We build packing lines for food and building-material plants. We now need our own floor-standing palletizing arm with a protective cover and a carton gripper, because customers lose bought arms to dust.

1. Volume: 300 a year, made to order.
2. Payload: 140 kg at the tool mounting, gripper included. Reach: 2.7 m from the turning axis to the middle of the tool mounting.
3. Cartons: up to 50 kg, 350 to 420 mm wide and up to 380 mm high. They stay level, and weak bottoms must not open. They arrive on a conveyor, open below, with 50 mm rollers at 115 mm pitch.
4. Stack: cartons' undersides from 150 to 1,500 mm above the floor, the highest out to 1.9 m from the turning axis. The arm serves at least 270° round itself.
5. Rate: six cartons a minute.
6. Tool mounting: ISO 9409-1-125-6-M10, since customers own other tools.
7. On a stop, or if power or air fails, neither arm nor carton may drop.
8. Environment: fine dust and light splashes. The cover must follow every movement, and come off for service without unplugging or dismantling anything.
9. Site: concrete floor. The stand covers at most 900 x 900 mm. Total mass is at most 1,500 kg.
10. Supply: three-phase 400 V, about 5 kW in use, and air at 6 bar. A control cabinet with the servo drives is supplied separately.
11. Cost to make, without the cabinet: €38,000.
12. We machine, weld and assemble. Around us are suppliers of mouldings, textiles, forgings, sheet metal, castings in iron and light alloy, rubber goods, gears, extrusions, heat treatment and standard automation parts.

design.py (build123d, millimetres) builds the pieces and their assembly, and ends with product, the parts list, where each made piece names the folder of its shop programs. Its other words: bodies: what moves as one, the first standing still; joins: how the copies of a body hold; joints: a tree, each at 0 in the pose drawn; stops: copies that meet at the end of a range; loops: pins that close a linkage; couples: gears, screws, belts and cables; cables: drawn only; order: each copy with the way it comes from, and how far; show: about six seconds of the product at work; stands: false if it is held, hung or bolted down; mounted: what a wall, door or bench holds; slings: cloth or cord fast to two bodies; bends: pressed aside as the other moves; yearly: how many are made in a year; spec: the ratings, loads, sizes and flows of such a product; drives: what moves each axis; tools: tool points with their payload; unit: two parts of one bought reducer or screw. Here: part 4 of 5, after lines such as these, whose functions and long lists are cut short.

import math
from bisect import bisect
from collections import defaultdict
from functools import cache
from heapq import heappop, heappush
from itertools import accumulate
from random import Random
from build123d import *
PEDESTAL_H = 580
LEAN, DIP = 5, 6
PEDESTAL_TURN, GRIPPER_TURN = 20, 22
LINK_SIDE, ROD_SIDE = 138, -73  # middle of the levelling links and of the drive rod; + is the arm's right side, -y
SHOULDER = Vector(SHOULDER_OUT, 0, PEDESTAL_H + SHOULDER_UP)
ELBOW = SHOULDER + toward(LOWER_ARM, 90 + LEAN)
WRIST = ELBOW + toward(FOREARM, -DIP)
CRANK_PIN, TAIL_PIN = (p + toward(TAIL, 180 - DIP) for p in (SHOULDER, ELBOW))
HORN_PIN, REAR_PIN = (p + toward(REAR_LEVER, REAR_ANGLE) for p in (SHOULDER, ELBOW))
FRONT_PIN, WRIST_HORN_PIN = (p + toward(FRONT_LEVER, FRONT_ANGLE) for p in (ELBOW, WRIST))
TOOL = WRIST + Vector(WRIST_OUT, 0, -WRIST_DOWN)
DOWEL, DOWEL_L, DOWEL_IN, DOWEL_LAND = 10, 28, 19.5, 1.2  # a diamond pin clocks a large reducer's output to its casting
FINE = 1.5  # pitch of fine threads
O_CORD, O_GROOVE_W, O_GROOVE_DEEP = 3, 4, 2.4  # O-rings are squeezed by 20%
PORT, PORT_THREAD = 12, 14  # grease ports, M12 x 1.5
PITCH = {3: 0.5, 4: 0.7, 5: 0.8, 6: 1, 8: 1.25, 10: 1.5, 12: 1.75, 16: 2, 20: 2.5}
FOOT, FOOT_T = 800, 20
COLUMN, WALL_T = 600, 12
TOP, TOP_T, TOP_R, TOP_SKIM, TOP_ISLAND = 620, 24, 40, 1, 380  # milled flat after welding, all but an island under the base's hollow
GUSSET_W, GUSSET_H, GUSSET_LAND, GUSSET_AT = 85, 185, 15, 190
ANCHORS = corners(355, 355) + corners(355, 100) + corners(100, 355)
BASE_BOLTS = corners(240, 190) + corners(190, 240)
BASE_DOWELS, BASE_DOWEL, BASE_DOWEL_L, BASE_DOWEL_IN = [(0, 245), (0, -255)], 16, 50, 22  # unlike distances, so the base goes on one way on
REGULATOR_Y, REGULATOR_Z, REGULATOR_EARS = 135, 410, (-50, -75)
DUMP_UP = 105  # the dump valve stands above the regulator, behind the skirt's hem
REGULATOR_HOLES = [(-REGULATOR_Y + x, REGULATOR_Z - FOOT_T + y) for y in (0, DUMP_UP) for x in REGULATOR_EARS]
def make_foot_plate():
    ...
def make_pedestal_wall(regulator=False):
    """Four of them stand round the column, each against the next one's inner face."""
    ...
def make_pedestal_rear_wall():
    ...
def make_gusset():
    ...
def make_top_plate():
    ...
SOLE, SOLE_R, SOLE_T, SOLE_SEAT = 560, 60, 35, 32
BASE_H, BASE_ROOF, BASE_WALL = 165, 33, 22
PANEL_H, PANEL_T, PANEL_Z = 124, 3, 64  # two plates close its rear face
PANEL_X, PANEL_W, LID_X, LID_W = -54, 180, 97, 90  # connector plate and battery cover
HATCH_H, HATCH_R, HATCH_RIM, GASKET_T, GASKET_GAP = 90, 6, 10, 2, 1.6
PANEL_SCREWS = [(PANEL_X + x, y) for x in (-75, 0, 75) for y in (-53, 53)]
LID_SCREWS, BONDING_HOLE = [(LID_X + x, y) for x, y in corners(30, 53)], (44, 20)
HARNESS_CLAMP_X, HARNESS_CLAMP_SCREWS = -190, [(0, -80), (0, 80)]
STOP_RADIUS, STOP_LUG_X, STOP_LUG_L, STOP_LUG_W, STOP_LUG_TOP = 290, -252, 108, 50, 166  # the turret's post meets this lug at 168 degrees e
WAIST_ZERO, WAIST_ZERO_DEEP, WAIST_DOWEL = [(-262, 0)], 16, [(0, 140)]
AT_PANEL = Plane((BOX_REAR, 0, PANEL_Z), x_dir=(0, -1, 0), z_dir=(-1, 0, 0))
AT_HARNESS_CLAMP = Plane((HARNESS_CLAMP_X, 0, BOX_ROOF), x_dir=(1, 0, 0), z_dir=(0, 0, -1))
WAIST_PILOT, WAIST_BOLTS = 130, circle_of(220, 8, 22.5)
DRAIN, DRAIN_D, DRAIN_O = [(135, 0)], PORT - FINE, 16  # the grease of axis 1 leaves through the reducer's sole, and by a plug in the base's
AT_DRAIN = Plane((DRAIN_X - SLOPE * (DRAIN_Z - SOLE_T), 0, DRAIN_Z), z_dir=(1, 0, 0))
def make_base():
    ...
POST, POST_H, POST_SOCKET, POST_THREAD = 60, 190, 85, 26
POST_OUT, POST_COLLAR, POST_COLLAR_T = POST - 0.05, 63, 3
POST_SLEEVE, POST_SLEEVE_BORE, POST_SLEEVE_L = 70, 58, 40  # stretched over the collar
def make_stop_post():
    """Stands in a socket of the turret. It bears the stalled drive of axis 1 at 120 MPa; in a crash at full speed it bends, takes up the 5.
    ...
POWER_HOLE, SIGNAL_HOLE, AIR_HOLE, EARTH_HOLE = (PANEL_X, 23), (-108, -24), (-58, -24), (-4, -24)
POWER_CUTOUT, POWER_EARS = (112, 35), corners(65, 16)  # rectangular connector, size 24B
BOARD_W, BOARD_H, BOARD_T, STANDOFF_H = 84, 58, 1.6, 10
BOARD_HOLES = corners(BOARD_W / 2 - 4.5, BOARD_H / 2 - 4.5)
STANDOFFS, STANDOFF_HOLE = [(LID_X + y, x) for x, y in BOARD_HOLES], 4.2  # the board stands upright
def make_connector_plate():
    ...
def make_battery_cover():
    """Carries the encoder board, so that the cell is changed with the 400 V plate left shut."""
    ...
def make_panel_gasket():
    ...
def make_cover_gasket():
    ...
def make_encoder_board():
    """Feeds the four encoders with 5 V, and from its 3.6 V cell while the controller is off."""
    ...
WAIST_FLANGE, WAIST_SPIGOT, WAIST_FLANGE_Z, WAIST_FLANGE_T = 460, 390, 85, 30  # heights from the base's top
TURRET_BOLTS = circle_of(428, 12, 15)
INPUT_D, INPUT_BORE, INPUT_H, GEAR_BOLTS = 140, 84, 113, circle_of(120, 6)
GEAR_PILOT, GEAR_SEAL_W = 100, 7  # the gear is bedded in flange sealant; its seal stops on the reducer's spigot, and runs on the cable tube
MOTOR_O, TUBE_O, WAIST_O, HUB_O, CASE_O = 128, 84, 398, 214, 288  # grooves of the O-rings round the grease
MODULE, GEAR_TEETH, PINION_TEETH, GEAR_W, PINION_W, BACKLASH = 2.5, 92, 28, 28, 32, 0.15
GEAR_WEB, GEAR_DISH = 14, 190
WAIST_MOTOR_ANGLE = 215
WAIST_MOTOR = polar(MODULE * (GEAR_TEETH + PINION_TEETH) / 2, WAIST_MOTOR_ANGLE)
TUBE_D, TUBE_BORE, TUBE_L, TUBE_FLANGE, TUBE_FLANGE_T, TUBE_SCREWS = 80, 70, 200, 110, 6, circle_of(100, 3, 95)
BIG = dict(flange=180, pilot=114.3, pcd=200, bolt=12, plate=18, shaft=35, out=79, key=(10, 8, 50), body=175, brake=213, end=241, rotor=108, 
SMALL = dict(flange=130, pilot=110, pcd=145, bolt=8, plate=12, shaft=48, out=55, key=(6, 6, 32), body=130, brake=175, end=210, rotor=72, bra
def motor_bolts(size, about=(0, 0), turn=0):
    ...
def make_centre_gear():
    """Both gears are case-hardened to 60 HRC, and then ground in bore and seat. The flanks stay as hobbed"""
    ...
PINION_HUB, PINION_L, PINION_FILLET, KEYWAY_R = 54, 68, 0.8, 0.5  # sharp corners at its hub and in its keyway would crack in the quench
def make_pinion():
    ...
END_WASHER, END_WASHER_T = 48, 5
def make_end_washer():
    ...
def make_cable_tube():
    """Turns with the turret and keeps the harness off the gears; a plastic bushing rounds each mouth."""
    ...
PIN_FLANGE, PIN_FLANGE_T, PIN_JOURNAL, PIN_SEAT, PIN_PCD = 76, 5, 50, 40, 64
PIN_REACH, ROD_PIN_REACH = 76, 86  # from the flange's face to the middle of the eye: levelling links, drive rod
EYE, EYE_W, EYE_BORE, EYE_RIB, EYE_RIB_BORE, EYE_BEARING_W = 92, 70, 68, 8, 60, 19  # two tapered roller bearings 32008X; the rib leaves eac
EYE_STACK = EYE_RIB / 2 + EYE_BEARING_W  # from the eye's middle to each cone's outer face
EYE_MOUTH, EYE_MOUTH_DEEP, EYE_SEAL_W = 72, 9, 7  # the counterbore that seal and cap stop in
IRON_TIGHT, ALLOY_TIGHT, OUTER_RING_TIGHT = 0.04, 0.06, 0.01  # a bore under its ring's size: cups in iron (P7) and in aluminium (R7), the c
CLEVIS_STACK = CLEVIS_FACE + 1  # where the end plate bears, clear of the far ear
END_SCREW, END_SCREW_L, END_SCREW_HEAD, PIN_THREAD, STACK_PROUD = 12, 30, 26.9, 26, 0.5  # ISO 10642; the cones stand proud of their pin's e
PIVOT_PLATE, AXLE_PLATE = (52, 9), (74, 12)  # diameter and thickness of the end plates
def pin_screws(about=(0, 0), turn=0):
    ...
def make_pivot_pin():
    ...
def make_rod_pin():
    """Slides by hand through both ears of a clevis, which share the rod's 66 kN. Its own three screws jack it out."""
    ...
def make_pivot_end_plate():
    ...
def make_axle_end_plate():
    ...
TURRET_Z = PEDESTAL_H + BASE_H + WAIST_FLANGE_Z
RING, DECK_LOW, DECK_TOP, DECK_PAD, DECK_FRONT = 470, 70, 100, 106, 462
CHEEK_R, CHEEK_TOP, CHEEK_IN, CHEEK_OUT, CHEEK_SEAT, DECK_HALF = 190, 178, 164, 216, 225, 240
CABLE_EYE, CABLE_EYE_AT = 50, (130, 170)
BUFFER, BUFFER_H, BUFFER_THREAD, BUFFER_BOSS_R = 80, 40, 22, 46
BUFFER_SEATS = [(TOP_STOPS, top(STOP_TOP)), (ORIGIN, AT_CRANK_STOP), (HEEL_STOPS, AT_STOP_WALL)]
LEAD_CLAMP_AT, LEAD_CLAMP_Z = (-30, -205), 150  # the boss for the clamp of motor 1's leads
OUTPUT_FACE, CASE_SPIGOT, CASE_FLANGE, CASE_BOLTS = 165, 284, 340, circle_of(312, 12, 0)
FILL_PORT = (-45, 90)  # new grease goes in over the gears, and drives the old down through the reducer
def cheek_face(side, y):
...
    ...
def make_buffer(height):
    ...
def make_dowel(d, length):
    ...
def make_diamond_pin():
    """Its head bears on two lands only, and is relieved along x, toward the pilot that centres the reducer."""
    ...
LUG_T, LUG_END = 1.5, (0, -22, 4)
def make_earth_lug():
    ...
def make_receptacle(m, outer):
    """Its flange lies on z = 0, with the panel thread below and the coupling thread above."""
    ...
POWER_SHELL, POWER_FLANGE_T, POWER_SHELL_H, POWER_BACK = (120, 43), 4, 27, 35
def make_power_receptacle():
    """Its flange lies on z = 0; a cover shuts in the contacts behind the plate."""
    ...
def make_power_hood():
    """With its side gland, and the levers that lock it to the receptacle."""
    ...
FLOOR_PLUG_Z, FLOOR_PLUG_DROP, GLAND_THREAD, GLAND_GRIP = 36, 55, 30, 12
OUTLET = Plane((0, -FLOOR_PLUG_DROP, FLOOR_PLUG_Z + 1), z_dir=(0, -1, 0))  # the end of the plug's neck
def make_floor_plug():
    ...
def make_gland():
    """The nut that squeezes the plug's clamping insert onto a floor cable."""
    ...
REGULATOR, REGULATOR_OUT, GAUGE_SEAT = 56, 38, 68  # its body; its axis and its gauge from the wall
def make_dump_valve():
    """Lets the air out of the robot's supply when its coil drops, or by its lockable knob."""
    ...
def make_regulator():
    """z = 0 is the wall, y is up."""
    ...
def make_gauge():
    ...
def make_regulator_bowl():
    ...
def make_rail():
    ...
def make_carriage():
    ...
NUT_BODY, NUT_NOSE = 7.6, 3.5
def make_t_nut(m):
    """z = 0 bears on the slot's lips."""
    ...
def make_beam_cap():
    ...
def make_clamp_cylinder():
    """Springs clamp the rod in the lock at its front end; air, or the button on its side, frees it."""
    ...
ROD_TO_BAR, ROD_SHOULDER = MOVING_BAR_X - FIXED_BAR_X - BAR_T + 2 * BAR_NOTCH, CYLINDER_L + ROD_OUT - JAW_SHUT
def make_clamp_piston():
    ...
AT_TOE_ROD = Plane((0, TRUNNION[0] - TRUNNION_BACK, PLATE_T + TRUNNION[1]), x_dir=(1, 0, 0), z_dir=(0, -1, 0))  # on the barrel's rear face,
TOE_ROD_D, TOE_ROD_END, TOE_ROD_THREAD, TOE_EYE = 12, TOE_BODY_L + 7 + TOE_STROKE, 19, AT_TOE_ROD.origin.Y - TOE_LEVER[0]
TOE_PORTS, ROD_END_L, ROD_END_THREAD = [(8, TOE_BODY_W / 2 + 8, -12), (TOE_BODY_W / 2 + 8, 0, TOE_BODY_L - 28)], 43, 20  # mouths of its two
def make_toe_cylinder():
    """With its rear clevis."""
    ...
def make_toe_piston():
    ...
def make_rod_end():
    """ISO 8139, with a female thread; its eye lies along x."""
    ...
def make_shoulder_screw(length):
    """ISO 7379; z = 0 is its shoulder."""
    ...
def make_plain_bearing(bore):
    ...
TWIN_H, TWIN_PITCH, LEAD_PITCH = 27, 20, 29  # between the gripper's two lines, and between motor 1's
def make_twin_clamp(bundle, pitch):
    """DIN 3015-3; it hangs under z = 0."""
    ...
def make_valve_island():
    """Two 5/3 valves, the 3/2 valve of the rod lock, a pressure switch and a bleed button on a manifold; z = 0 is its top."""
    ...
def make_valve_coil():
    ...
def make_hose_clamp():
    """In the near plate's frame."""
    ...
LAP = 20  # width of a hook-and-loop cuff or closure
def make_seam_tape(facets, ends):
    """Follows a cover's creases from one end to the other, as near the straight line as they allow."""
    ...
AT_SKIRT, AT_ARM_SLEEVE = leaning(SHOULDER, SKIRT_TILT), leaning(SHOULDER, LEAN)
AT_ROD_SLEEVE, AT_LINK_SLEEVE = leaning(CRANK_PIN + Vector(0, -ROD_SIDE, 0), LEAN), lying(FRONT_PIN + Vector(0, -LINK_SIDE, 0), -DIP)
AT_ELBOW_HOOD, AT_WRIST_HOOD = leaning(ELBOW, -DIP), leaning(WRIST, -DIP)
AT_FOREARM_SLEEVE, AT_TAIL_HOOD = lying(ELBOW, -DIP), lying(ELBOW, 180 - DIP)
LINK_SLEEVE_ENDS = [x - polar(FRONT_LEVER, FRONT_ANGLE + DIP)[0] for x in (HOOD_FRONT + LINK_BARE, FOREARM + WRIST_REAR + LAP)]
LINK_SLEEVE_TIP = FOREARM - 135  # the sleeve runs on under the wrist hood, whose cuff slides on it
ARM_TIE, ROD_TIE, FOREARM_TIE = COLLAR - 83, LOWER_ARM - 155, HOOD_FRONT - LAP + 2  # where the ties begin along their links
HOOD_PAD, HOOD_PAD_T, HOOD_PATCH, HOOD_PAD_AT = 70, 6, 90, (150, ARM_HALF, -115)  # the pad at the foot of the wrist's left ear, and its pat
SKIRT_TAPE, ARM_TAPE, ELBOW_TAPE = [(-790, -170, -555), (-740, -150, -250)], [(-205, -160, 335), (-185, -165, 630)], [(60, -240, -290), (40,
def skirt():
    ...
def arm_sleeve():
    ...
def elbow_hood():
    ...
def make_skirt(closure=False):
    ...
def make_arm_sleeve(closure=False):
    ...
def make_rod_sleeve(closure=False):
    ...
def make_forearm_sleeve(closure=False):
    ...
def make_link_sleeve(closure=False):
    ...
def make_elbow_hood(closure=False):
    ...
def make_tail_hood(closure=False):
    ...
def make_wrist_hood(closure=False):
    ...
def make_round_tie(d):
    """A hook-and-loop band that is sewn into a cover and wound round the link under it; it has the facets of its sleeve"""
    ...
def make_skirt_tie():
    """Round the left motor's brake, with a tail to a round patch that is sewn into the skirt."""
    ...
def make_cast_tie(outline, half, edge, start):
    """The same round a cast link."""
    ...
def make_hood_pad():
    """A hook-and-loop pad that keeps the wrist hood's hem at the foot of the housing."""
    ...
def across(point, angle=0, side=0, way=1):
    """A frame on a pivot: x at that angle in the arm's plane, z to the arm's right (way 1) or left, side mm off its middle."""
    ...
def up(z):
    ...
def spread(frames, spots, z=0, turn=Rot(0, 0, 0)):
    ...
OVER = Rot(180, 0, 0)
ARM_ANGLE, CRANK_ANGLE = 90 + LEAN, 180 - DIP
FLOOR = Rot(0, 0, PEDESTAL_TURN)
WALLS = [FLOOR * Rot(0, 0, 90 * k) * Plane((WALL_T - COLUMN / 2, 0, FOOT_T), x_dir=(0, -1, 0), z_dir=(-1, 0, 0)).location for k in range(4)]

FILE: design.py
ON_WALL = WALLS[0] * Pos(-REGULATOR_Y, REGULATOR_Z - FOOT_T, WALL_T)
BASE = FLOOR * up(PEDESTAL_H)
BOX, WAIST, TURRET = BASE * AT_PANEL.location, up(PEDESTAL_H + BASE_H), up(TURRET_Z)
PANEL, HARNESS_CLAMP, DUMP = BOX * up(GASKET_GAP), BASE * AT_HARNESS_CLAMP.location, ON_WALL * Pos(0, DUMP_UP)
POWER, FLOOR_PLUG = PANEL * Pos(*POWER_HOLE, PANEL_T), PANEL * Pos(*SIGNAL_HOLE, PANEL_T + 4) * Rot(0, 0, -45)
BOARD = PANEL * Pos(LID_X, 0, PANEL_T - STANDOFF_H) * Rot(0, 0, 90) * OVER
ARM, CRANK, FORE = across(SHOULDER, ARM_ANGLE), across(SHOULDER, CRANK_ANGLE), across(ELBOW, -DIP)
TRIANGLE, HOUSING, TIP = across(ELBOW), across(WRIST), across(WRIST, -DIP)
CASES = [TURRET * cheek_face(side, OUTPUT_FACE).location for side in (1, -1)]
CARRIERS = [across(SHOULDER, ARM_ANGLE, OUTPUT_FACE), across(SHOULDER, CRANK_ANGLE, -OUTPUT_FACE, -1)]
ADAPTERS = [case * up(CASE_FLANGE_Z + CASE_FLANGE_T) for case in CASES]
MOTORS = [TURRET * Pos(*WAIST_MOTOR, DECK_PAD) * Rot(0, 0, WAIST_MOTOR_ANGLE + 90), ADAPTERS[0] * up(ADAPTER_H) * Rot(0, 0, -90), ADAPTERS[1] * up(ADAPTER_H)]
HAND, GRIPPER = Pos(TOOL) * up(FLANGE_T), Pos(TOOL) * Rot(0, 0, GRIPPER_TURN)
HAND_MOTOR = HAND * up(HAND_H) * Rot(0, 0, 180)
GEAR = WAIST * Rot(0, 0, WAIST_MOTOR_ANGLE + 180 / GEAR_TEETH)
PINION_Z = -SHAFT_SHOULDER - PINION_L
WEIGHT = CRANK * Pos(*WEIGHT_AT, CRANK_BACK)
PIVOTS = [
    across(HORN_PIN, 0, TRIANGLE_OUT, -1),
    across(REAR_PIN, 0, TRIANGLE_OUT, -1),
    across(FRONT_PIN, 0, TRIANGLE_OUT, -1),
    across(WRIST_HORN_PIN, -WRIST_HORN_TURN, WRIST_HORN_SEAT),
    across(CRANK_PIN, CRANK_ANGLE, ROD_SIDE - ROD_PIN_REACH),
    across(TAIL_PIN, -DIP, ROD_SIDE + ROD_PIN_REACH, -1),
]
EYE_MIDDLES = [at * up(reach) for at, reach in zip(PIVOTS, [PIN_REACH] * 4 + [ROD_PIN_REACH] * 2)]
EYE_BEARINGS = [at * half * up(EYE_RIB / 2) for at in EYE_MIDDLES for half in (OVER, up(0))]
BIG_BEARINGS = [at * half * up(FOREARM_RIB) for at in (FORE, TIP) for half in (OVER, up(0))]
BIG_BEARINGS += [TRIANGLE * up(TRIANGLE_RIB) * OVER, TRIANGLE * up(TRIANGLE_OUT - TRIANGLE_DEEP)]
BIG_SEALS = [at * half * up(FOREARM_FACE - SEAL_W) for at in (FORE, TIP) for half in (OVER, up(0))] + [TRIANGLE * up(TRIANGLE_IN + SEAL_W) * OVER]
AXLES, AXLE_ENDS = [across(ELBOW, ARM_ANGLE, -FORK_FACE), across(WRIST, 0, -FORK_FACE)], [TRIANGLE * up(ELBOW_STACK), HOUSING * up(WRIST_STACK)]
EYE_SEALS = [at * half * up(EYE_W / 2 - EYE_MOUTH_DEEP) for half, eyes in ((OVER, EYE_MIDDLES), (up(0), EYE_MIDDLES[4:])) for at in eyes]
PIN_ENDS = [at * up(stack) for at, stack in zip(EYE_MIDDLES, [EYE_STACK] * 4 + [CLEVIS_STACK] * 2)]
END_SCREWS = [at * up(PIVOT_PLATE[1]) for at in PIN_ENDS] + [at * up(AXLE_PLATE[1]) for at in AXLE_ENDS]
STOP_POST, LEAD_CLAMP = TURRET * Pos(STOP_RADIUS, 0, POST_SOCKET) * OVER, TURRET * Pos(*LEAD_CLAMP_AT, LEAD_CLAMP_Z) * Rot(0, 0, -90) * OVER
BUFFERS = [TURRET * on.location * Pos(*seat) for seats, on in BUFFER_SEATS for seat in seats]
ELBOW_BUFFERS = [ARM * face.location for face in CROTCH_FACES]
FOREARM_GROMMETS = [FORE * Pos(x, -way_level(x)) * turn for x, turn in zip(FOREARM_WAYS, (up(0), OVER))]
WRIST_TUBE_AT, UNION = GRIPPER * up(FLANGE_RECESS_DEEP), Pos(TOOL) * up(FLANGE_RECESS_DEEP + WRIST_TUBE_L)
UNION_ROTOR, WRIST_CLAMP = UNION * Rot(0, 0, GRIPPER_TURN), HOUSING * Pos(WRIST_CLAMP_X, 0, EAR_IN) * OVER
GREASE_PORTS = [TURRET * Pos(*FILL_PORT, DECK_TOP), BASE * AT_DRAIN.location, *spread(ADAPTERS, ADAPTER_PORTS, ADAPTER_H)]
IN_GROOVE, LOCK_T = up(-O_GROOVE_DEEP / 2), 1  # an O-ring's place under its face; thickness of a lock washer
SHAFT_ENDS = [MOTORS[0] * up(PINION_Z - END_WASHER_T) * OVER, *[at * up(INPUT_GEAR_END) * OVER for at in MOTORS[1:]]]
EARTH = PANEL * Pos(*EARTH_HOLE)
LUGS = [EARTH * OVER * Rot(0, 0, -90), EARTH * up(PANEL_T + 5.2), EARTH * up(PANEL_T + 5.2 + LUG_T) * Rot(0, 0, 100), BOX * Pos(*BONDING_HOLE)]  # receptacle, floor, and both ends of the base's strap
BEAMS = [GRIPPER * Pos(0, side * BEAM_Y, BEAM_TOP - BEAM_H / 2) for side in (1, -1)]
RAILS = [GRIPPER * Pos(RAIL_FROM, side * BEAM_Y, BEAM_SOLE) for side in (1, -1)]
FIXED_BAR, MOVING_BAR, VALVE = GRIPPER * Pos(FIXED_BAR_X, 0, 0), GRIPPER * Pos(MOVING_BAR_X, 0, 0), GRIPPER * Pos(VALVE_X, 0, BEAM_TOP)
SADDLES = [MOVING_BAR * Pos(0, side * BEAM_Y, BAR_TOP) for side in (1, -1)]
TWIN_CLAMP = GRIPPER * Pos(*TWIN_CLAMP_AT, -MOUNT_T)
PLATES = [FIXED_BAR * bar_face(-1).location, MOVING_BAR * bar_face(1).location]
CYLINDER = FIXED_BAR * Plane((BAR_T / 2 - BAR_NOTCH, 0, CYLINDER_Z), x_dir=(0, 1, 0), z_dir=(1, 0, 0)).location
TOE_ROD, TOE = PLATES[0] * AT_TOE_ROD.location, PLATES[0] * Plane((0, TOE_SOLE, TOE_BAR), x_dir=(1, 0, 0), z_dir=(0, 1, 0)).location
TOE_MIDDLE = PLATES[0] * Plane((0, 0, PLATE_T), x_dir=(0, 1, 0), z_dir=(1, 0, 0)).location
BRACKET, TOE_PINS = TOE_MIDDLE * up(-BRACKET_T / 2), spread([TOE_MIDDLE], [TOE_HINGE, TOE_LEVER, TRUNNION], -LEVER_GAP / 2)
BEAM_ENDS = [(0, -BEAM_Y), (0, BEAM_Y)]

if __name__ == "__main__":
    wall, gusset, plate, pad, beam, finger = make_pedestal_wall(), make_gusset(), make_clamp_plate(), make_clamp_pad(), make_beam(), make_toe_finger()
    adapter, pin, rod_pin, carrier, case, input_gear = make_motor_adapter(), make_pivot_pin(), make_rod_pin(), make_shoulder_carrier(), make_shoulder_case(), make_input_gear()
    frame, stator, rotor, brake, encoder, key = (make(BIG) for make in (make_motor_frame, make_motor_stator, make_motor_rotor, make_motor_brake, make_motor_encoder, make_key))
    eye_cup, eye_cone = (make(PIN_SEAT, EYE_BORE, EYE_BEARING_W) for make in (make_cup, make_cone))
    big_cup, big_cone = (make(AXLE_SEAT, BIG_BORE, BIG_BEARING_W) for make in (make_cup, make_cone))
    eye_seal, eye_cap, eye_plate, eye_spacer = make_lip_seal(PIN_JOURNAL, EYE_MOUTH, EYE_SEAL_W), make_end_cap(EYE_MOUTH, EYE_MOUTH_DEEP), make_pivot_end_plate(), make_pivot_spacer()
    rod_bush, hand_plug = make_rod_bush(), make_grease_plug(HAND_PORT, 8)
    end_screw, spacer, dowel, elbow_buffer, forearm_grommet = make_end_screw(), make_forearm_spacer(), make_diamond_pin(), make_buffer(ELBOW_BUFFER_H), make_forearm_grommet()
    big_seal, big_plate, buffer, o_ring = make_lip_seal(FORK_BORE, BIG_MOUTH, SEAL_W), make_axle_end_plate(), make_buffer(BUFFER_H), make_o_ring(MOTOR_O)
    anchor, anchor_washer, anchor_nut = turned(ring_of(0, 20, 0, 65)), turned(ring_of(21, 37, 0, 3)), make_nut(20, 30, 18)
    tube_bushing, standoff = make_edge_bushing(TUBE_BORE, TUBE_D - 2), turned(ring_of(3, STANDOFF_HOLE, 0, STANDOFF_H))
    power_plug, encoder_plug, rail, carriage, beam_cap, coil = make_plug(BIG["plug"]), make_plug(ENCODER_PLUG), make_rail(), make_carriage(), make_beam_cap(), make_valve_coil()
    nut_m8, nut_m5, saddle, toe_pin, plate_washer = make_t_nut(8), make_t_nut(5), make_saddle(), make_shoulder_screw(LEVER_GAP + LEVER_T), turned(ring_of(8.4, 16, 0, 1.6))
    toe_bush, toe_nut, lock_washer = make_plain_bearing(TOE_PIN), make_nut(8, 13, 6.8), turned(ring_of(13, 18, 0, LOCK_T))
    hub_o_ring, case_o_ring, grease_plug, lug, cheek_grommet = make_o_ring(HUB_O), make_o_ring(CASE_O), make_grease_plug(PORT, 10), make_earth_lug(), make_grommet(CABLE_EYE, 30, CHEEK_BUNDLE)
    assembly = Compound(children=[
        AT_SKIRT.location * make_skirt(),  # Protective suit skirt-1
        AT_ARM_SLEEVE.location * make_arm_sleeve(),  # Protective suit arm sleeve-1
        AT_ROD_SLEEVE.location * make_rod_sleeve(),  # Protective suit rod sleeve-1
        AT_ELBOW_HOOD.location * make_elbow_hood(),  # Protective suit elbow hood-1
        AT_TAIL_HOOD.location * make_tail_hood(),  # Protective suit tail hood-1
        AT_FOREARM_SLEEVE.location * make_forearm_sleeve(),  # Protective suit forearm sleeve-1
        AT_LINK_SLEEVE.location * make_link_sleeve(),  # Protective suit link sleeve-1
        AT_WRIST_HOOD.location * make_wrist_hood(),  # Protective suit wrist hood-1
        AT_SKIRT.location * make_skirt(closure=True),  # Protective suit skirt closure-1
        AT_ARM_SLEEVE.location * make_arm_sleeve(closure=True),  # Protective suit arm sleeve closure-1
        AT_ROD_SLEEVE.location * make_rod_sleeve(closure=True),  # Protective suit rod sleeve closure-1
        AT_ELBOW_HOOD.location * make_elbow_hood(closure=True),  # Protective suit elbow hood closure-1
        AT_TAIL_HOOD.location * make_tail_hood(closure=True),  # Protective suit tail hood closure-1
        AT_FOREARM_SLEEVE.location * make_forearm_sleeve(closure=True),  # Protective suit forearm sleeve closure-1
        AT_LINK_SLEEVE.location * make_link_sleeve(closure=True),  # Protective suit link sleeve closure-1
        AT_WRIST_HOOD.location * make_wrist_hood(closure=True),  # Protective suit wrist hood closure-1
        AT_SKIRT.location * make_seam_tape(skirt(), SKIRT_TAPE),  # Protective suit skirt seam-1
        AT_ARM_SLEEVE.location * make_seam_tape(arm_sleeve(), ARM_TAPE),  # Protective suit arm sleeve seam-1
        AT_ELBOW_HOOD.location * make_seam_tape(elbow_hood(), ELBOW_TAPE),  # Protective suit elbow hood seam-1
        MOTORS[2] * make_skirt_tie(),  # Protective suit skirt tie-1
        ARM * make_cast_tie(ARM_OUTLINE, ARM_HALF, ARM_EDGE, ARM_TIE),  # Protective suit arm tie-1
        AT_ROD_SLEEVE.location * up(ROD_TIE) * make_round_tie(DRIVE_ROD_D),  # Protective suit rod tie-1
        FORE * make_cast_tie(FOREARM_OUTLINE, FOREARM_HALF, FOREARM_EDGE, FOREARM_TIE),  # Protective suit forearm tie-1
        *[AT_LINK_SLEEVE.location * up(z) * make_round_tie(UPPER_LINK_D) for z in (LINK_SLEEVE_ENDS[0], LINK_SLEEVE_TIP - LAP)],  # Protective suit link tie
        AT_WRIST_HOOD.location * Pos(HOOD_PAD_AT) * Rot(-90, 0, 0) * make_hood_pad(),  # Protective suit wrist tie-1
        FLOOR * make_foot_plate(),  # Foot plate-1
        WALLS[0] * make_pedestal_rear_wall(),  # Pedestal rear wall-1
        *[at * wall for at in WALLS[1:]],  # Pedestal wall
        *[at * gusset for at in spread(WALLS, [(x + WALL_T / 2, 0) for x in (-GUSSET_AT, GUSSET_AT)], WALL_T, Rot(0, -90, 0))],  # Gusset
        BASE * up(-TOP_T) * make_top_plate(),  # Top plate-1
        *[at * anchor for at in spread([FLOOR], ANCHORS)],  # Floor anchor
        *[at * anchor_washer for at in spread([FLOOR], ANCHORS, FOOT_T)],  # Anchor washer
        *[at * anchor_nut for at in spread([FLOOR], ANCHORS, FOOT_T + 3)],  # Anchor nut
        ON_WALL * make_regulator(),  # Filter regulator-1
        ON_WALL * make_regulator_bowl(),  # Filter bowl-1
        ON_WALL * make_gauge(),  # Pressure gauge-1
        DUMP * make_dump_valve(),  # Dump valve-1
        *[at * make_screw(6, 12) for at in spread([WALLS[0]], REGULATOR_HOLES, WALL_T + 3)],  # Regulator screw
        BASE * make_base(),  # Base-1
        BASE * Pos(*BASE_DOWELS[0], -BASE_DOWEL_IN) * make_dowel(BASE_DOWEL, BASE_DOWEL_L),  # Base dowel-1
        BASE * Pos(*BASE_DOWELS[1], -BASE_DOWEL_IN) * make_dowel(BASE_DOWEL, BASE_DOWEL_L),  # Base dowel-2
        *[at * make_screw(20, 55) for at in spread([BASE], BASE_BOLTS, SOLE_SEAT)],  # Base bolt
        HARNESS_CLAMP * make_harness_clamp(),  # Harness clamp-1
        *[at * make_screw(8, 80) for at in spread([HARNESS_CLAMP], HARNESS_CLAMP_SCREWS, HARNESS_CLAMP_H)],  # Harness clamp screw
        BOX * up((GASKET_GAP - GASKET_T) / 2) * make_panel_gasket(),  # Panel gasket-1
        BOX * up((GASKET_GAP - GASKET_T) / 2) * make_cover_gasket(),  # Cover gasket-1
        PANEL * make_connector_plate(),  # Connector plate-1
        PANEL * make_battery_cover(),  # Battery cover-1
        *[at * make_screw(6, 16) for at in spread([PANEL], PANEL_SCREWS + LID_SCREWS, PANEL_T)],  # Panel screw
        POWER * make_power_receptacle(),  # Power receptacle-1
        *[at * make_screw(4, 10) for at in spread([POWER], POWER_EARS, POWER_FLANGE_T)],  # Receptacle screw
        POWER * make_power_hood(),  # Power hood-1
        PANEL * Pos(*SIGNAL_HOLE, PANEL_T) * make_receptacle(32, 40),  # Receptacle-1
        PANEL * Pos(*SIGNAL_HOLE, -5) * make_nut(32, 38, 5),  # Receptacle nut-1
        FLOOR_PLUG * make_floor_plug(),  # Floor cable plug-1
        FLOOR_PLUG * OUTLET.location * make_gland(),  # Cable gland-1
        PANEL * Pos(*AIR_HOLE, PANEL_T) * make_receptacle(16, 18),  # Air bulkhead-1
        PANEL * Pos(*AIR_HOLE, -8) * make_nut(16, 24, 8),  # Bulkhead nut-1
        *[at * lug for at in LUGS],  # Earth lug
        LUGS[0] * up(LUG_T) * make_screw(6, 20),  # Earth screw-1
        PANEL * Pos(*EARTH_HOLE, PANEL_T) * make_nut(6, 10, 5.2),  # Earth nut-1
        LUGS[2] * up(LUG_T) * make_nut(6, 10, 5.2),  # Earth nut-2
        LUGS[3] * up(LUG_T) * make_screw(6, 12),  # Bonding screw-1
        *[at * standoff for at in spread([PANEL], STANDOFFS, PANEL_T, OVER)],  # Standoff
        BOARD * make_encoder_board(),  # Encoder board-1
        *[at * make_screw(3, 6) for at in spread([BOARD], BOARD_HOLES, BOARD_T)],  # Board screw
        WAIST * FLOOR * make_waist_carrier(),  # Waist reducer carrier-1
        WAIST * make_waist_case(),  # Waist reducer case-1
        GEAR * make_waist_input(),  # Waist reducer input-1
        *[at * dowel for at in spread([WAIST * FLOOR], WAIST_DOWEL, -DOWEL_IN, Rot(0, 0, 90)) + spread(CARRIERS, HUB_DOWEL, -DOWEL_IN)],  # Reducer dowel
        *[at * make_screw(16, 60) for at in spread([WAIST * FLOOR], WAIST_BOLTS, -BASE_ROOF, OVER)],  # Waist screw
        *[at * make_screw(12, 50) for at in spread([TURRET], TURRET_BOLTS, -WAIST_FLANGE_T, OVER)],  # Turret screw
        TURRET * IN_GROOVE * make_o_ring(WAIST_O),  # Waist O-ring-1
        BASE * Pos(*DRAIN[0], BASE_H) * IN_GROOVE * make_o_ring(DRAIN_O),  # Drain O-ring-1
        GEAR * up(INPUT_H) * make_centre_gear(),  # Centre gear-1
        GEAR * up(INPUT_H + GEAR_WEB) * OVER * make_lip_seal(TUBE_D, GEAR_PILOT, GEAR_SEAL_W),  # Gear seal-1
        *[at * make_screw(8, 30) for at in spread([GEAR], GEAR_BOLTS, INPUT_H + GEAR_WEB)],  # Gear screw
        MOTORS[0] * up(PINION_Z) * make_pinion(),  # Pinion-1
        MOTORS[0] * up(PINION_Z) * OVER * make_end_washer(),  # End washer-1
        *[at * lock_washer for at in SHAFT_ENDS],  # Lock washer
        SHAFT_ENDS[0] * up(LOCK_T) * make_screw(12, 30),  # Pinion screw-1
        TURRET * make_turret(),  # Turret-1
        TURRET * up(DECK_PAD) * make_cable_tube(),  # Cable tube-1
        *[TURRET * up(DECK_PAD) * end * tube_bushing for end in (up(-TUBE_L) * OVER, up(TUBE_FLANGE_T))],  # Tube bushing
        *[at * make_screw(5, 16) for at in spread([TURRET], TUBE_SCREWS, DECK_PAD + TUBE_FLANGE_T)],  # Tube screw
        TURRET * up(DECK_PAD) * IN_GROOVE * make_o_ring(TUBE_O),  # Tube O-ring-1
        *[at * grease_plug for at in GREASE_PORTS],  # Grease plug

        *[across(Vector(CABLE_EYE_AT[0], 0, TURRET_Z + CABLE_EYE_AT[1]), 0, side * (CHEEK_IN + CHEEK_OUT) / 2) * cheek_grommet for side in (1, -1)],  # Cheek grommet
        LEAD_CLAMP * make_twin_clamp(CHEEK_BUNDLE, LEAD_PITCH),  # Lead clamp-1
        STOP_POST * make_stop_post(),  # Stop post-1
        STOP_POST * up(POST_H - POST_COLLAR_T) * turned(ring_of(POST_SLEEVE_BORE, POST_SLEEVE, -POST_SLEEVE_L, 0)),  # Stop sleeve-1
        TURRET * Pos(STOP_RADIUS, 0, DECK_TOP) * make_screw(12, 35),  # Stop screw-1
        *[at * buffer for at in BUFFERS],  # Buffer
        *[at * frame for at in MOTORS],  # Motor frame
        *[at * stator for at in MOTORS],  # Motor stator
        *[at * rotor for at in MOTORS],  # Motor rotor
        *[at * brake for at in MOTORS],  # Motor brake
        *[at * encoder for at in MOTORS],  # Motor encoder
        *[at * key for at in MOTORS],  # Motor key
        *[at * make_screw(12, 35) for at in spread(MOTORS, motor_bolts(BIG), BIG["plate"])],  # Motor screw
        *[at * socket_at(BIG, True).location * power_plug for at in MOTORS],  # Power plug
        HAND_MOTOR * socket_at(SMALL, True).location * make_plug(SMALL["plug"]),  # Wrist power plug-1
        *[at * socket_at(size, False).location * encoder_plug for at, size in zip([*MOTORS, HAND_MOTOR], [BIG] * 3 + [SMALL])],  # Encoder plug
        *[at * case for at in CASES],  # Shoulder reducer case
        *[at * carrier for at in CARRIERS],  # Shoulder reducer carrier
        *[at * input_gear for at in MOTORS[1:]],  # Shoulder reducer input
        *[at * up(LOCK_T) * make_screw(12, 60) for at in SHAFT_ENDS[1:]],  # Input screw
        *[at * make_screw(16, 120) for at in spread(CARRIERS, HUB_BOLTS, CARRIER_GRIP)],  # Hub screw
        *[at * OVER * IN_GROOVE * hub_o_ring for at in CARRIERS],  # Hub O-ring
        *[at * IN_GROOVE * case_o_ring for at in ADAPTERS],  # Case O-ring
        *[at * adapter for at in ADAPTERS],  # Motor adapter
        *[at * IN_GROOVE * o_ring for at in MOTORS],  # O-ring
        *[at * make_screw(12, 100) for at in spread(ADAPTERS, CASE_BOLTS, ADAPTER_RIM)],  # Case screw
        ARM * make_lower_arm(),  # Lower arm-1
        *[at * elbow_buffer for at in ELBOW_BUFFERS],  # Elbow buffer
        ARM * Plane.YZ.offset(20 - HUB_R).location * make_grommet(HARNESS_WAY, 22, [(u, -v, d) for u, v, d in ARM_BUNDLE]),  # Arm grommet-1
        ARM * up(-FORK_FACE) * OVER * make_stub_axle(),  # Stub axle-1
        ARM * up(-CRANK_IN) * OVER * turned(ring_of(STUB_BEARING_BORE, 78, 0, STUB_BEARING_W)),  # Crank bearing inner ring-1
        CRANK * up(-CRANK_IN) * OVER * turned(ring_of(78.1, STUB_BEARING_D + OUTER_RING_TIGHT, 0, STUB_BEARING_W)),  # Crank bearing outer ring-1
        CRANK * make_crank(),  # Crank-1
        WEIGHT * make_counterweight(),  # Counterweight-1
        *[at * make_screw(16, 70) for at in spread([WEIGHT], WEIGHT_BOLTS, WEIGHT_RECESS - WEIGHT_T, OVER)],  # Weight screw
        FORE * make_forearm(),  # Forearm-1
        *[at * forearm_grommet for at in FOREARM_GROMMETS],  # Forearm grommet
        TRIANGLE * make_elbow_triangle(),  # Elbow triangle-1
        AXLES[0] * make_elbow_axle(),  # Elbow axle-1
        AXLES[1] * make_wrist_axle(),  # Wrist axle-1
        *[at * make_screw(8, 25) for at in spread(AXLES, AXLE_SCREWS, -AXLE_FLANGE_T, OVER)],  # Axle screw
        TRIANGLE * up(BUSH_FROM) * make_elbow_bush(),  # Elbow bush-1
        HOUSING * up(BUSH_FROM) * make_wrist_bush(),  # Wrist bush-1
        *[at * big_cup for at in BIG_BEARINGS],  # Axle bearing cup
        *[at * big_cone for at in BIG_BEARINGS],  # Axle bearing cone
        *[at * big_seal for at in BIG_SEALS],  # Axle seal
        *[at * up(-FOREARM_RIB) * spacer for at in (FORE, TIP)],  # Forearm spacer
        TRIANGLE * up(TRIANGLE_RIB) * make_triangle_spacer(),  # Triangle spacer-1
        *[at * big_plate for at in AXLE_ENDS],  # Axle end plate
        TRIANGLE * up(TRIANGLE_OUT - CAP_W) * make_end_cap(BIG_MOUTH, CAP_W),  # Axle cap-1
        across(HORN_PIN, ARM_ANGLE, LINK_SIDE) * make_lower_link(),  # Lower link-1
        across(FRONT_PIN, -DIP, LINK_SIDE) * make_upper_link(),  # Upper link-1
        across(CRANK_PIN, ARM_ANGLE, ROD_SIDE) * make_drive_rod(),  # Drive rod-1
        *[at * pin for at in PIVOTS[:4]],  # Pivot pin
        *[at * rod_pin for at in PIVOTS[4:]],  # Rod pin
        *[at * make_screw(6, 16) for at in spread(PIVOTS, pin_screws(), -PIN_FLANGE_T, OVER)],  # Pivot screw
        *[at * eye_cup for at in EYE_BEARINGS],  # Pivot bearing cup
        *[at * eye_cone for at in EYE_BEARINGS],  # Pivot bearing cone
        *[at * up(-EYE_RIB / 2) * eye_spacer for at in EYE_MIDDLES],  # Pivot spacer
        *[at * eye_seal for at in EYE_SEALS],  # Pivot seal
        *[at * up(EYE_STACK) * rod_bush for at in EYE_MIDDLES[4:]],  # Rod bush
        *[at * eye_plate for at in PIN_ENDS],  # Pivot end plate
        *[at * end_screw for at in END_SCREWS],  # End screw
        *[at * up(EYE_W / 2 - EYE_MOUTH_DEEP) * eye_cap for at in EYE_MIDDLES[:4]],  # Pivot cap
        HOUSING * make_wrist_housing(),  # Wrist housing-1
        HAND * make_hand_case(),  # Wrist reducer case-1
        GRIPPER * up(FLANGE_T) * make_hand_carrier(),  # Wrist reducer carrier-1
        HAND_MOTOR * make_hand_input(),  # Wrist reducer input-1
        HAND_MOTOR * AT_SET_SCREW.location * make_set_screw(SET_SCREW, SET_SCREW),  # Wrist input screw-1
        *[at * make_screw(8, 35) for at in spread([HAND], HAND_CASE_BOLTS, HAND_FLANGE_Z - HAND_FLANGE_T, OVER)],  # Wrist case screw
        HAND_MOTOR * make_motor_frame(SMALL),  # Wrist motor frame-1
        HAND_MOTOR * make_motor_stator(SMALL),  # Wrist motor stator-1
        HAND_MOTOR * make_motor_rotor(SMALL),  # Wrist motor rotor-1
        HAND_MOTOR * make_motor_brake(SMALL),  # Wrist motor brake-1
        HAND_MOTOR * make_motor_encoder(SMALL),  # Wrist motor encoder-1
        HAND_MOTOR * make_key(SMALL),  # Wrist motor key-1
        *[at * make_screw(8, 25) for at in spread([HAND_MOTOR], motor_bolts(SMALL), SMALL["plate"])],  # Wrist motor screw
        GRIPPER * make_tool_flange(),  # Tool flange-1
        *[at * make_screw(10, 20) for at in spread([GRIPPER], HAND_BOLTS, FLANGE_RECESS_DEEP, OVER)],  # Flange screw
        GRIPPER * Pos(*FLANGE_DOWEL_AT[0], -12) * make_dowel(FLANGE_DOWEL, 28),  # Flange dowel-1
        GRIPPER * Pos(*HAND_DOWEL_AT[0], FLANGE_RECESS_DEEP) * make_dowel(HAND_DOWEL, 16),  # Wrist dowel-1
        WRIST_TUBE_AT * make_wrist_tube(),  # Wrist tube-1
        WRIST_TUBE_AT * OVER * make_edge_bushing(WRIST_TUBE - 2 * WRIST_TUBE_WALL, WRIST_TUBE),  # Wrist bushing-1
        UNION_ROTOR * make_union_rotor(),  # Rotary union rotor-1
        UNION * make_union_case(),  # Rotary union case-1
        UNION_ROTOR * AT_UNION_SCREW.location * make_set_screw(SET_SCREW, SET_SCREW),  # Union set screw-1
        UNION * up(UNION_H) * make_union_stay(),  # Union stay-1
        *[at * make_screw(5, 12) for at in spread([UNION], UNION_SCREWS, UNION_H + STAY_T)],  # Union screw
        *[at * make_screw(5, 40) for at in spread([HOUSING], STAY_SCREWS, ARM_HALF)],  # Stay screw
        WRIST_CLAMP * make_wrist_clamp(),  # Wrist clamp-1
        *[at * make_screw(5, 55) for at in spread([HOUSING], WRIST_CLAMP_SCREWS, ARM_HALF)],  # Wrist clamp screw
        *[HAND * on.location * hand_plug for on in AT_HAND_PORTS],  # Wrist grease plug
        GRIPPER * make_mount_plate(),  # Mount plate-1
        *[at * make_screw(10, 30) for at in spread([GRIPPER], FLANGE_BOLTS, -MOUNT_T, OVER)],  # Mount screw
        TWIN_CLAMP * make_twin_clamp(ARM_BUNDLE[2:], TWIN_PITCH),  # Cable clamp-1
        *[at * up(-TWIN_H) * OVER * make_screw(6, 35) for at in (TWIN_CLAMP, LEAD_CLAMP)],  # Cable clamp screw
        *[at * beam for at in BEAMS],  # Beam
        *[at * Rot(0, 0, turn) * Pos(BEAM_L / 2, 0, 0) * beam_cap for turn in (0, 180) for at in BEAMS],  # Beam cap
        *[at * make_screw(8, 25) for at in spread([GRIPPER], MOUNT_SCREWS)],  # Beam screw
        *[at * nut_m8 for at in spread([GRIPPER * up(BEAM_TOP)], MOUNT_SCREWS, -SLOT_LIP) + spread([VALVE], BEAM_ENDS, -SLOT_LIP) + spread([FIXED_BAR], FIXED_BAR_BOLTS, BEAM_SOLE + SLOT_LIP, OVER)],  # T-nut M8
        *[at * rail for at in RAILS],  # Rail
        *[at * carriage for at in spread(SADDLES, [(x, 0) for x in CARRIAGES], CARRIAGE_H)],  # Carriage
        *[at * make_screw(5, 20) for at in spread(RAILS, [(x, 0) for x in RAIL_SCREWS], -9, OVER)],  # Rail screw
        *[at * nut_m5 for at in spread(RAILS, [(x, 0) for x in RAIL_SCREWS], SLOT_LIP, OVER)],  # T-nut M5
        FIXED_BAR * make_fixed_jaw_bar(),  # Fixed jaw bar-1
        *[at * make_screw(8, 60) for at in spread([FIXED_BAR], FIXED_BAR_BOLTS, BEAM_SOLE - FIXED_BAR_GRIP, OVER)],  # Fixed bar screw
        MOVING_BAR * make_moving_jaw_bar(),  # Moving jaw bar-1
        *[at * saddle for at in SADDLES],  # Saddle
        *[at * make_screw(5, 25) for at in spread(SADDLES, SADDLE_SCREWS, -SADDLE_GRIP, OVER)],  # Carriage screw
        *[at * make_screw(8, 45) for at in spread([MOVING_BAR], MOVING_BAR_BOLTS, BAR_TOP - SADDLE_T - MOVING_BAR_GRIP, OVER)],  # Moving bar screw
        CYLINDER * make_clamp_cylinder(),  # Clamp cylinder-1
        CYLINDER * make_clamp_piston(),  # Clamp piston-1
        CYLINDER * up(ROD_TO_BAR - 6) * make_nut(ROD_THREAD, 18, 6),  # Piston nut-1
        *[at * make_screw(8, 35) for at in spread([CYLINDER], CYLINDER_BOLTS, 10 + BAR_NOTCH - BAR_T, OVER)],  # Cylinder screw
        *[at * plate for at in PLATES],  # Clamp plate
        *[at * Pos(0, -PAD_DOWN - PAD_H / 2, -PAD_T) * pad for at in PLATES],  # Clamp pad
        *[at * plate_washer for at in spread(PLATES, PLATE_SCREWS, PLATE_T)],  # Plate washer
        *[at * make_screw(8, 25) for at in spread(PLATES, PLATE_SCREWS, PLATE_T + 1.6)],  # Plate screw
        TOE_ROD * make_toe_cylinder(),  # Toe cylinder-1
        TOE_ROD * make_toe_piston(),  # Toe piston-1
        TOE_ROD * up(TOE_EYE) * make_rod_end(),  # Rod end-1
        TOE_ROD * up(TOE_ROD_END) * make_nut(10, 16, 5),  # Rod end nut-1
        BRACKET * make_toe_bracket(),  # Toe bracket-1
        *[at * toe_bush for at in spread([BRACKET], BRACKET_PIVOTS)],  # Toe bush
        *[at * make_screw(6, 25) for at in spread(PLATES[:1], TOE_SCREWS, PLATE_T + BRACKET_WEB)],  # Toe cylinder screw
        TOE * make_toe(),  # Toe-1
        TOE_MIDDLE * up(LEVER_GAP / 2) * make_right_toe_lever(),  # Right toe lever-1
        TOE_MIDDLE * up(-LEVER_GAP / 2 - LEVER_T) * make_left_toe_lever(),  # Left toe lever-1
        *[at * finger for at in spread([TOE], FINGERS)],  # Toe finger
        *[at * make_screw(5, 20) for at in spread([TOE], FINGER_SCREWS, -FINGER_T, OVER)],  # Toe finger screw
        *[at * toe_pin for at in TOE_PINS],  # Toe pin
        *[at * up(-LEVER_T) * OVER * toe_nut for at in TOE_PINS],  # Toe nut
        PLATES[0] * make_hose_clamp(),  # Hose clamp-1
        *[at * make_screw(5, 40) for at in spread(PLATES[:1], BLOCK_SCREWS, PLATE_T + 20)],  # Hose clamp screw
        VALVE * make_valve_plate(),  # Valve plate-1
        *[at * make_screw(8, 14) for at in spread([VALVE], BEAM_ENDS, VALVE_PLATE_T)],  # Valve plate screw
        VALVE * make_valve_island(),  # Valve island-1
        *[VALVE * turn * coil for turn in (up(0), up(-72) * OVER)],  # Valve coil
        *[at * make_screw(5, 12) for at in spread([VALVE], VALVE_SCREWS, VALVE_PLATE_T)],  # Valve screw
    ])


# ---------------------------------------------------------------- the product
def made(name, material, finish):
    return {name: {"folder": name.lower().replace(" ", "_").removeprefix("protective_suit_"), "material": material, "finish": finish}}


def bought(what, finish, material="steel", **parts):
    """The pieces of one bought item: name=(grams, threads...); a _ in a name is a space."""
    return {name.replace("_", " "): {"bought": what, "finish": finish, "material": material, "grams": grams, **({"threads": threads} if threads else {})} for name, (grams, *threads) in parts.items()}


def copies(name, count, site=1):
    """The count copies of a piece at its first, second, ... site."""
    return [f"{name}-{count * (site - 1) + k}" for k in range(1, count + 1)]


def at_site(site, *names):
    return [f"{name}-{site}" for name in names]


def one(*names):
    return at_site(1, *names)


PALE, ORANGE, STEEL, BRIGHT, BLACK = "#d6d4cc paint", "#e8701a paint", "blackened steel", "ground steel", "black plastic"
BIG_MOTOR = "AC servo motor 5.5 kW, 35 N m at 1500 rpm, 3000 rpm at most, 400 V 16 A, with 24 V brake and multi-turn absolute encoder"
SMALL_MOTOR = "hollow-shaft AC servo motor 2 kW, 9.55 N m at 2000 rpm, 3000 rpm at most, 400 V 6 A, with 24 V brake and multi-turn absolute encoder"
REGULATOR_UNIT = "filter regulator G1/2, 0.5 to 8.5 bar, with gauge and bracket"
VALVE_UNIT = "valve island, two 5/3 closed-centre solenoid valves and one 3/2, normally vented, 24 V 2 W, with check valve, pressure switch, bleed button and silencers"
TOE_UNIT = "pneumatic cylinder ISO 21287, bore 32, stroke 60, with rear clevis and throttle elbows"
POWER_UNIT = "rectangular connector size 24B, 1000 V, ten poles 70 A, twelve poles 20 A and earth 10 mm2, with rear cover, locking levers and side-entry hood"
# Screws are of class 10.9, and are tightened to torque with threadlocker.
SCREWS = {
    "Regulator screw": "M6x12", "Base bolt": "M20x55", "Panel screw": "M6x16", "Earth screw": "M6x20", "Board screw": "M3x6", "Waist screw": "M16x60", "Turret screw": "M12x50",
    "Gear screw": "M8x30", "Pinion screw": "M12x30", "Tube screw": "M5x16", "Stop screw": "M12x35", "Motor screw": "M12x35", "Input screw": "M12x60", "Hub screw": "M16x120",
    "Case screw": "M12x100", "Weight screw": "M16x70", "Axle screw": "M8x25", "Pivot screw": "M6x16", "Harness clamp screw": "M8x80", "Wrist case screw": "M8x35",
    "Wrist motor screw": "M8x25", "Flange screw": "M10x20", "Mount screw": "M10x30", "Cable clamp screw": "M6x35", "Beam screw": "M8x25", "Rail screw": "M5x20", "Fixed bar screw": "M8x60",
    "Carriage screw": "M5x25", "Moving bar screw": "M8x45", "Cylinder screw": "M8x35", "Plate screw": "M8x25", "Toe cylinder screw": "M6x25", "Hose clamp screw": "M5x40",
    "Valve plate screw": "M8x14", "Valve screw": "M5x12", "Receptacle screw": "M4x10", "Bonding screw": "M6x12", "Union screw": "M5x12", "Stay screw": "M5x40", "Wrist clamp screw": "M5x55", "Toe finger screw": "M5x20",
}
STANDARD = {
    "Anchor washer": "ISO7089 M20", "Anchor nut": "ISO4032 M20", "Base dowel": f"ISO2338 {BASE_DOWEL}x{BASE_DOWEL_L}", "Flange dowel": "ISO2338 10x28", "Standoff": f"STANDOFF M3x{STANDOFF_H}",
    "Bulkhead nut": "ISO4035 M16x1.5", "Earth nut": "ISO4032 M6", "Piston nut": f"ISO4035 M{ROD_THREAD}x{ROD_PITCH}", "Toe nut": "ISO4032 M8", "Plate washer": "ISO7089 M8", "Rod end nut": f"ISO4035 M10x{ROD_PITCH}",
    "Wrist dowel": f"ISO2338 {HAND_DOWEL}x16", "End screw": f"ISO10642 M{END_SCREW}x{END_SCREW_L}",
    **{name: f"ISO4026 M{SET_SCREW}x{SET_SCREW}" for name in ("Wrist input screw", "Union set screw")},
    **{name: f"ORING {d + 1}x{O_CORD}" for name, d in {"O-ring": MOTOR_O, "Tube O-ring": TUBE_O, "Waist O-ring": WAIST_O, "Hub O-ring": HUB_O, "Case O-ring": CASE_O, "Drain O-ring": DRAIN_O}.items()},
}
MADE = [
    ("mild steel S235", PALE, ["Foot plate", "Pedestal rear wall", "Pedestal wall", "Gusset", "Top plate"]),
    ("cast iron", ORANGE, ["Base", "Turret", "Motor adapter", "Counterweight"]),
    ("ductile iron", ORANGE, ["Crank", "Elbow triangle", "Lower link", "Upper link", "Drive rod", "Wrist housing"]),
    ("aluminium A356", ORANGE, ["Lower arm", "Forearm"]),
    ("alloy steel 42CrMo4", BRIGHT, ["Pivot pin", "Rod pin", "Elbow axle", "Wrist axle", "Stub axle"]),  # from bar sold hardened and tempered to 300 HB
    ("case-hardening steel 16MnCr5", BRIGHT, ["Centre gear", "Pinion"]),
    ("alloy steel 42CrMo4", STEEL, ["Pivot end plate", "Axle end plate"]),
    ("mild steel S235", STEEL, ["Stop post"]),
    ("steel C45", STEEL, ["Elbow bush", "Wrist bush", "Rod bush", "Forearm spacer", "Triangle spacer", "Pivot spacer", "End washer", "Tool flange", "Cable tube"]),
    ("steel DC01", "zinc steel", ["Connector plate", "Battery cover"]),
    ("FR4", "green plastic", ["Encoder board"]),
    ("aluminium 6061-T6", "aluminium", ["Mount plate", "Toe bracket"]),
    ("aluminium 6061-T6", "black anodised aluminium", ["Fixed jaw bar", "Moving jaw bar", "Saddle"]),
    ("aluminium 6061-T6", "polished aluminium", ["Clamp plate"]),
    ("aluminium 6063-T6", "aluminium", ["Beam"]),
    ("stainless steel 304", "polished stainless steel", ["Valve plate"]),
    ("stainless steel 304", "stainless steel", ["Wrist tube", "Toe", "Right toe lever", "Left toe lever"]),
    ("mild steel S235", "black paint", ["Toe finger", "Union stay"]),
    ("rubber NBR", "black rubber", ["Clamp pad", "Panel gasket", "Cover gasket"]),
]
SKIRT, ARM_SLEEVE, ROD_SLEEVE, ELBOW_HOOD, TAIL_HOOD, FOREARM_SLEEVE, LINK_SLEEVE, WRIST_HOOD = SUIT = [
    f"Protective suit {name}-1" for name in ("skirt", "arm sleeve", "rod sleeve", "elbow hood", "tail hood", "forearm sleeve", "link sleeve", "wrist hood")
]
SILVER = "#c9c7cc satin plastic"  # the cloth comes with its polyurethane coat
# The cuffs on the drive rod and the upper link are loose and slide, and the skirt rides up on the counterweight.
MADE.append(("fabric", SILVER, [name[:-2] for name in SUIT]))
along_z = lambda male, d, pitch, z0, z1: thread(male, d, pitch, (0, 0, z0), (0, 0, z1))
thread_in = lambda on, d, pitch, depth: thread(False, d, pitch, on.origin, on.offset(-depth).origin)
bowl_thread = lambda male: thread(male, 46, 1.5, (0, -25, REGULATOR_OUT), (0, -37, REGULATOR_OUT))

PIECES = {
    **{key: piece for material, finish, names in MADE for name in names for key, piece in made(name, material, finish).items()},
    **{name: {"bought": f"ISO4762 {size}", "finish": STEEL} for name, size in SCREWS.items()},
    **{name: {"bought": what} for name, what in STANDARD.items()},
    **bought("bonded floor anchor M20, drawn above the floor", "zinc steel", Floor_anchor=(160, along_z(True, 20, 2.5, 0, 65))),
    **bought(REGULATOR_UNIT, BLACK, "aluminium", Filter_regulator=(450, bowl_thread(True), along_z(False, 10, 1, GAUGE_SEAT, GAUGE_SEAT - 10))),
    **bought(REGULATOR_UNIT, "clear", "PC", Filter_bowl=(70, bowl_thread(False))),
    **bought(REGULATOR_UNIT, "white plastic", "PC", Pressure_gauge=(40, along_z(True, 10, 1, GAUGE_SEAT, GAUGE_SEAT - 8))),
    **bought("lockable dump and soft-start valve G1/2, 24 V 2 W, with pressure switch and bracket", BLACK, "aluminium", Dump_valve=(420,)),

    **bought(POWER_UNIT, "grey paint", "aluminium", Power_receptacle=(420,), Power_hood=(620,)),
    **bought("panel receptacle M40, 24 poles, signals", "nickel", "brass", Receptacle=(160, along_z(True, 32, 1.5, -14, 0), along_z(True, 40, 1.5, 4, 18))),
    **bought("lock nut M32x1.5", "nickel", "brass", Receptacle_nut=(18, along_z(False, 32, 1.5, 0, 5))),
    **bought("angled cable plug M40, 24 poles, signals", "nickel", "zinc", Floor_cable_plug=(280, along_z(False, 40, 1.5, 0, 15), thread(True, GLAND_THREAD, 1.5, OUTLET.origin, OUTLET.origin - OUTLET.z_dir * GLAND_GRIP))),
    **bought("gland nut with strain relief for an M40 plug, cables of 19 to 23 mm", "nickel", "brass", Cable_gland=(40, along_z(False, GLAND_THREAD, 1.5, -GLAND_GRIP, 0))),
    **bought("push-in bulkhead union for 10 mm tube", "nickel", "brass", Air_bulkhead=(40, along_z(True, 16, 1.5, -14, 0))),
    **bought("hollow cycloidal reducer, size 320C, 36:1, 3136 N m, with main bearings and seals", BRIGHT, Waist_reducer_carrier=(40000, *tappings(16, WAIST_BOLTS, 0, 34)), Waist_reducer_case=(37000,), Waist_reducer_input=(6000, *tappings(8, GEAR_BOLTS, INPUT_H, INPUT_H - 20))),
    **bought("cycloidal reducer, size 500N, 159:1, 4900 N m, with main bearings and seals", BRIGHT, Shoulder_reducer_carrier=(34400,), Shoulder_reducer_case=(22000,), Shoulder_reducer_input=(800,)),
    **bought("hollow cycloidal reducer, size 40, 57:1, 412 N m, with motor flange, main bearings, seals and grease ports", BRIGHT, Wrist_reducer_carrier=(4800, *tappings(10, HAND_BOLTS, -4, 16)), Wrist_reducer_case=(7200, *tappings(8, motor_bolts(SMALL), HAND_H, HAND_H - 18), *[thread_in(on, HAND_PORT, HAND_PORT_PITCH, HAND_PORT_THREAD) for on in AT_HAND_PORTS]), Wrist_reducer_input=(450, thread_in(AT_SET_SCREW, SET_SCREW, PITCH[SET_SCREW], SET_SCREW))),
    **bought("slip ring, twelve circuits 24 V 2 A, with a rotary union for one 10 mm air line at 10 bar", "aluminium", "aluminium", Rotary_union_case=(480, *tappings(5, UNION_SCREWS, UNION_H, UNION_H - 10)), Rotary_union_rotor=(260, thread_in(AT_UNION_SCREW, SET_SCREW, PITCH[SET_SCREW], SET_SCREW))),
    **bought(BIG_MOTOR, "black paint", "aluminium", Motor_frame=(4500, socket_thread(BIG, True)), Motor_brake=(3800,), Motor_encoder=(600, socket_thread(BIG, False))),
    **bought(BIG_MOTOR, "copper", Motor_stator=(10400,)),
    **bought(BIG_MOTOR, BRIGHT, Motor_rotor=(8200, along_z(False, 12, PITCH[12], -BIG["out"], END_THREAD - BIG["out"]))),
    **bought(SMALL_MOTOR, "black paint", "aluminium", Wrist_motor_frame=(1600, socket_thread(SMALL, True)), Wrist_motor_brake=(1500,), Wrist_motor_encoder=(350, socket_thread(SMALL, False))),
    **bought(SMALL_MOTOR, "copper", Wrist_motor_stator=(3400,)),
    **bought(SMALL_MOTOR, BRIGHT, Wrist_motor_rotor=(2200,)),
    **bought(f"diamond locating pin {DOWEL}x{DOWEL_L}, hardened, shank p6", BRIGHT, Reducer_dowel=(15,)),
    **bought("parallel key DIN 6885 10x8x50", BRIGHT, Motor_key=(31,)),
    **bought("parallel key DIN 6885 6x6x32", BRIGHT, Wrist_motor_key=(9,)),
    **bought("cable plug M40, keyed, motor and brake, 630 V 70 A", "nickel", "zinc", Power_plug=(330, along_z(False, 40, 1.5, 0, 11))),
    **bought("cable plug M23, keyed, motor and brake, 630 V 30 A", "nickel", "zinc", Wrist_power_plug=(90, along_z(False, 23, 1, 0, 11))),
    **bought("cable plug M17, keyed, encoder", "nickel", "zinc", Encoder_plug=(45, along_z(False, 17, 1, 0, 11))),
    **bought("polyurethane buffer 80x40 with M12 stud, 90 Shore A", "#d8b23a plastic", "TPU", Buffer=(330, along_z(True, 12, 1.75, -16, 0))),
    **bought("polyurethane buffer 80x20 with M12 stud, 90 Shore A", "#d8b23a plastic", "TPU", Elbow_buffer=(210, along_z(True, 12, 1.75, -16, 0))),
    **bought("polyurethane sleeve 70x58x40, 90 Shore A", "#d8b23a plastic", "TPU", Stop_sleeve=(50,)),
    **bought("taper screw plug DIN 906 M12x1.5", STEEL, Grease_plug=(7, along_z(True, PORT, FINE, -11, -1))),
    **bought("taper screw plug DIN 906 M8x1", STEEL, Wrist_grease_plug=(2, along_z(True, HAND_PORT, HAND_PORT_PITCH, -HAND_PORT_THREAD, -1))),
    **bought("ribbed lock washer M12", STEEL, Lock_washer=(1,)),
    **bought("ring terminal M6, 10 mm2", "zinc steel", "copper", Earth_lug=(4,)),
    **bought("split cable grommet 50, two cables", "black rubber", "rubber NBR", Cheek_grommet=(65,)),
    **bought("split cable grommet 64, four cables", "black rubber", "rubber NBR", Arm_grommet=(80,)),
    **bought("split cable grommet 76x56, oval, four cables", "black rubber", "rubber NBR", Forearm_grommet=(75,)),
    **bought("twin cable clamp DIN 3015-3, 8 and 10 mm", BLACK, "PA6", Cable_clamp=(25,)),
    **bought("twin cable clamp DIN 3015-3, 15 and 7 mm", BLACK, "PA6", Lead_clamp=(40,)),
    **bought("stacked cable clamp block, ten lines", BLACK, "PA6", Harness_clamp=(360,)),
    **bought("cable clamp block with threaded inserts, four lines", BLACK, "PA6", Wrist_clamp=(55, *tappings(5, WRIST_CLAMP_HOLES, WRIST_CLAMP_H - WRIST_CLAMP_THREAD, WRIST_CLAMP_H))),
    **bought("edge bushing for a bore of 70", BLACK, "PA6", Tube_bushing=(12,)),
    **bought("edge bushing for a bore of 28", BLACK, "PA6", Wrist_bushing=(4,)),
    **bought("shoulder screw ISO 7379 10x20, M8", STEEL, Toe_pin=(26, along_z(True, 8, PITCH[8], -13, 0))),
    **bought("rod end ISO 8139, bore 10, female M10x1.25", "zinc steel", Rod_end=(70, along_z(False, 10, ROD_PITCH, -ROD_END_L, ROD_END_THREAD - ROD_END_L))),
    **bought("plain bearing ISO 3547 10x12x15, PTFE lined", "bronze", Toe_bush=(4,)),
    **bought("sealed spherical roller bearing BS2-2210-2RS/C3, 50x90x28", BRIGHT, Crank_bearing_inner_ring=(420,), Crank_bearing_outer_ring=(280,)),
    **bought("tapered roller bearing 32012X, 60x95x23", BRIGHT, Axle_bearing_cup=(200,), Axle_bearing_cone=(390,)),
    **bought("tapered roller bearing 32008X, 40x68x19", BRIGHT, Pivot_bearing_cup=(95,), Pivot_bearing_cone=(180,)),
    **bought("radial shaft seal 80x100x7", "black rubber", "rubber NBR", Gear_seal=(40,)),
    **bought("radial shaft seal 72x100x10", "black rubber", "rubber NBR", Axle_seal=(55,)),
    **bought("radial shaft seal 50x72x7", "black rubber", "rubber NBR", Pivot_seal=(25,)),
    **bought("bore end cap VK 100x12", "black rubber", "rubber NBR", Axle_cap=(70,)),
    **bought("bore end cap VK 72x9", "black rubber", "rubber NBR", Pivot_cap=(35,)),
    **bought("end cap for profile 40x60", BLACK, "PA6", Beam_cap=(12,)),
    **{f"T-nut M{m}": {"bought": f"T-slot nut M{m}, slot 10", "finish": "zinc steel", "material": "steel", "grams": 24, "threads": [along_z(False, m, PITCH[m], NUT_NOSE, -NUT_BODY)]} for m in (5, 8)},
    **bought("ball rail guide size 20, rail 340 long", BRIGHT, Rail=(750,)),
    **bought("ball rail guide size 20, carriage", BRIGHT, Carriage=(300, *tappings(5, CARRIAGE_HOLES, -CARRIAGE_H, 7 - CARRIAGE_H))),
    **bought("pneumatic cylinder ISO 21287, bore 63, stroke 160, with spring-applied rod lock 1500 N, throttle fittings and two reed switches", "aluminium", "aluminium", Clamp_cylinder=(2100, *tappings(8, CYLINDER_BOLTS, 0, 17)), Clamp_piston=(490, along_z(True, ROD_THREAD, ROD_PITCH, ROD_SHOULDER, ROD_SHOULDER + ROD_THREAD_L))),
    **bought(TOE_UNIT, "dark grey paint", "aluminium", Toe_cylinder=(480,)),
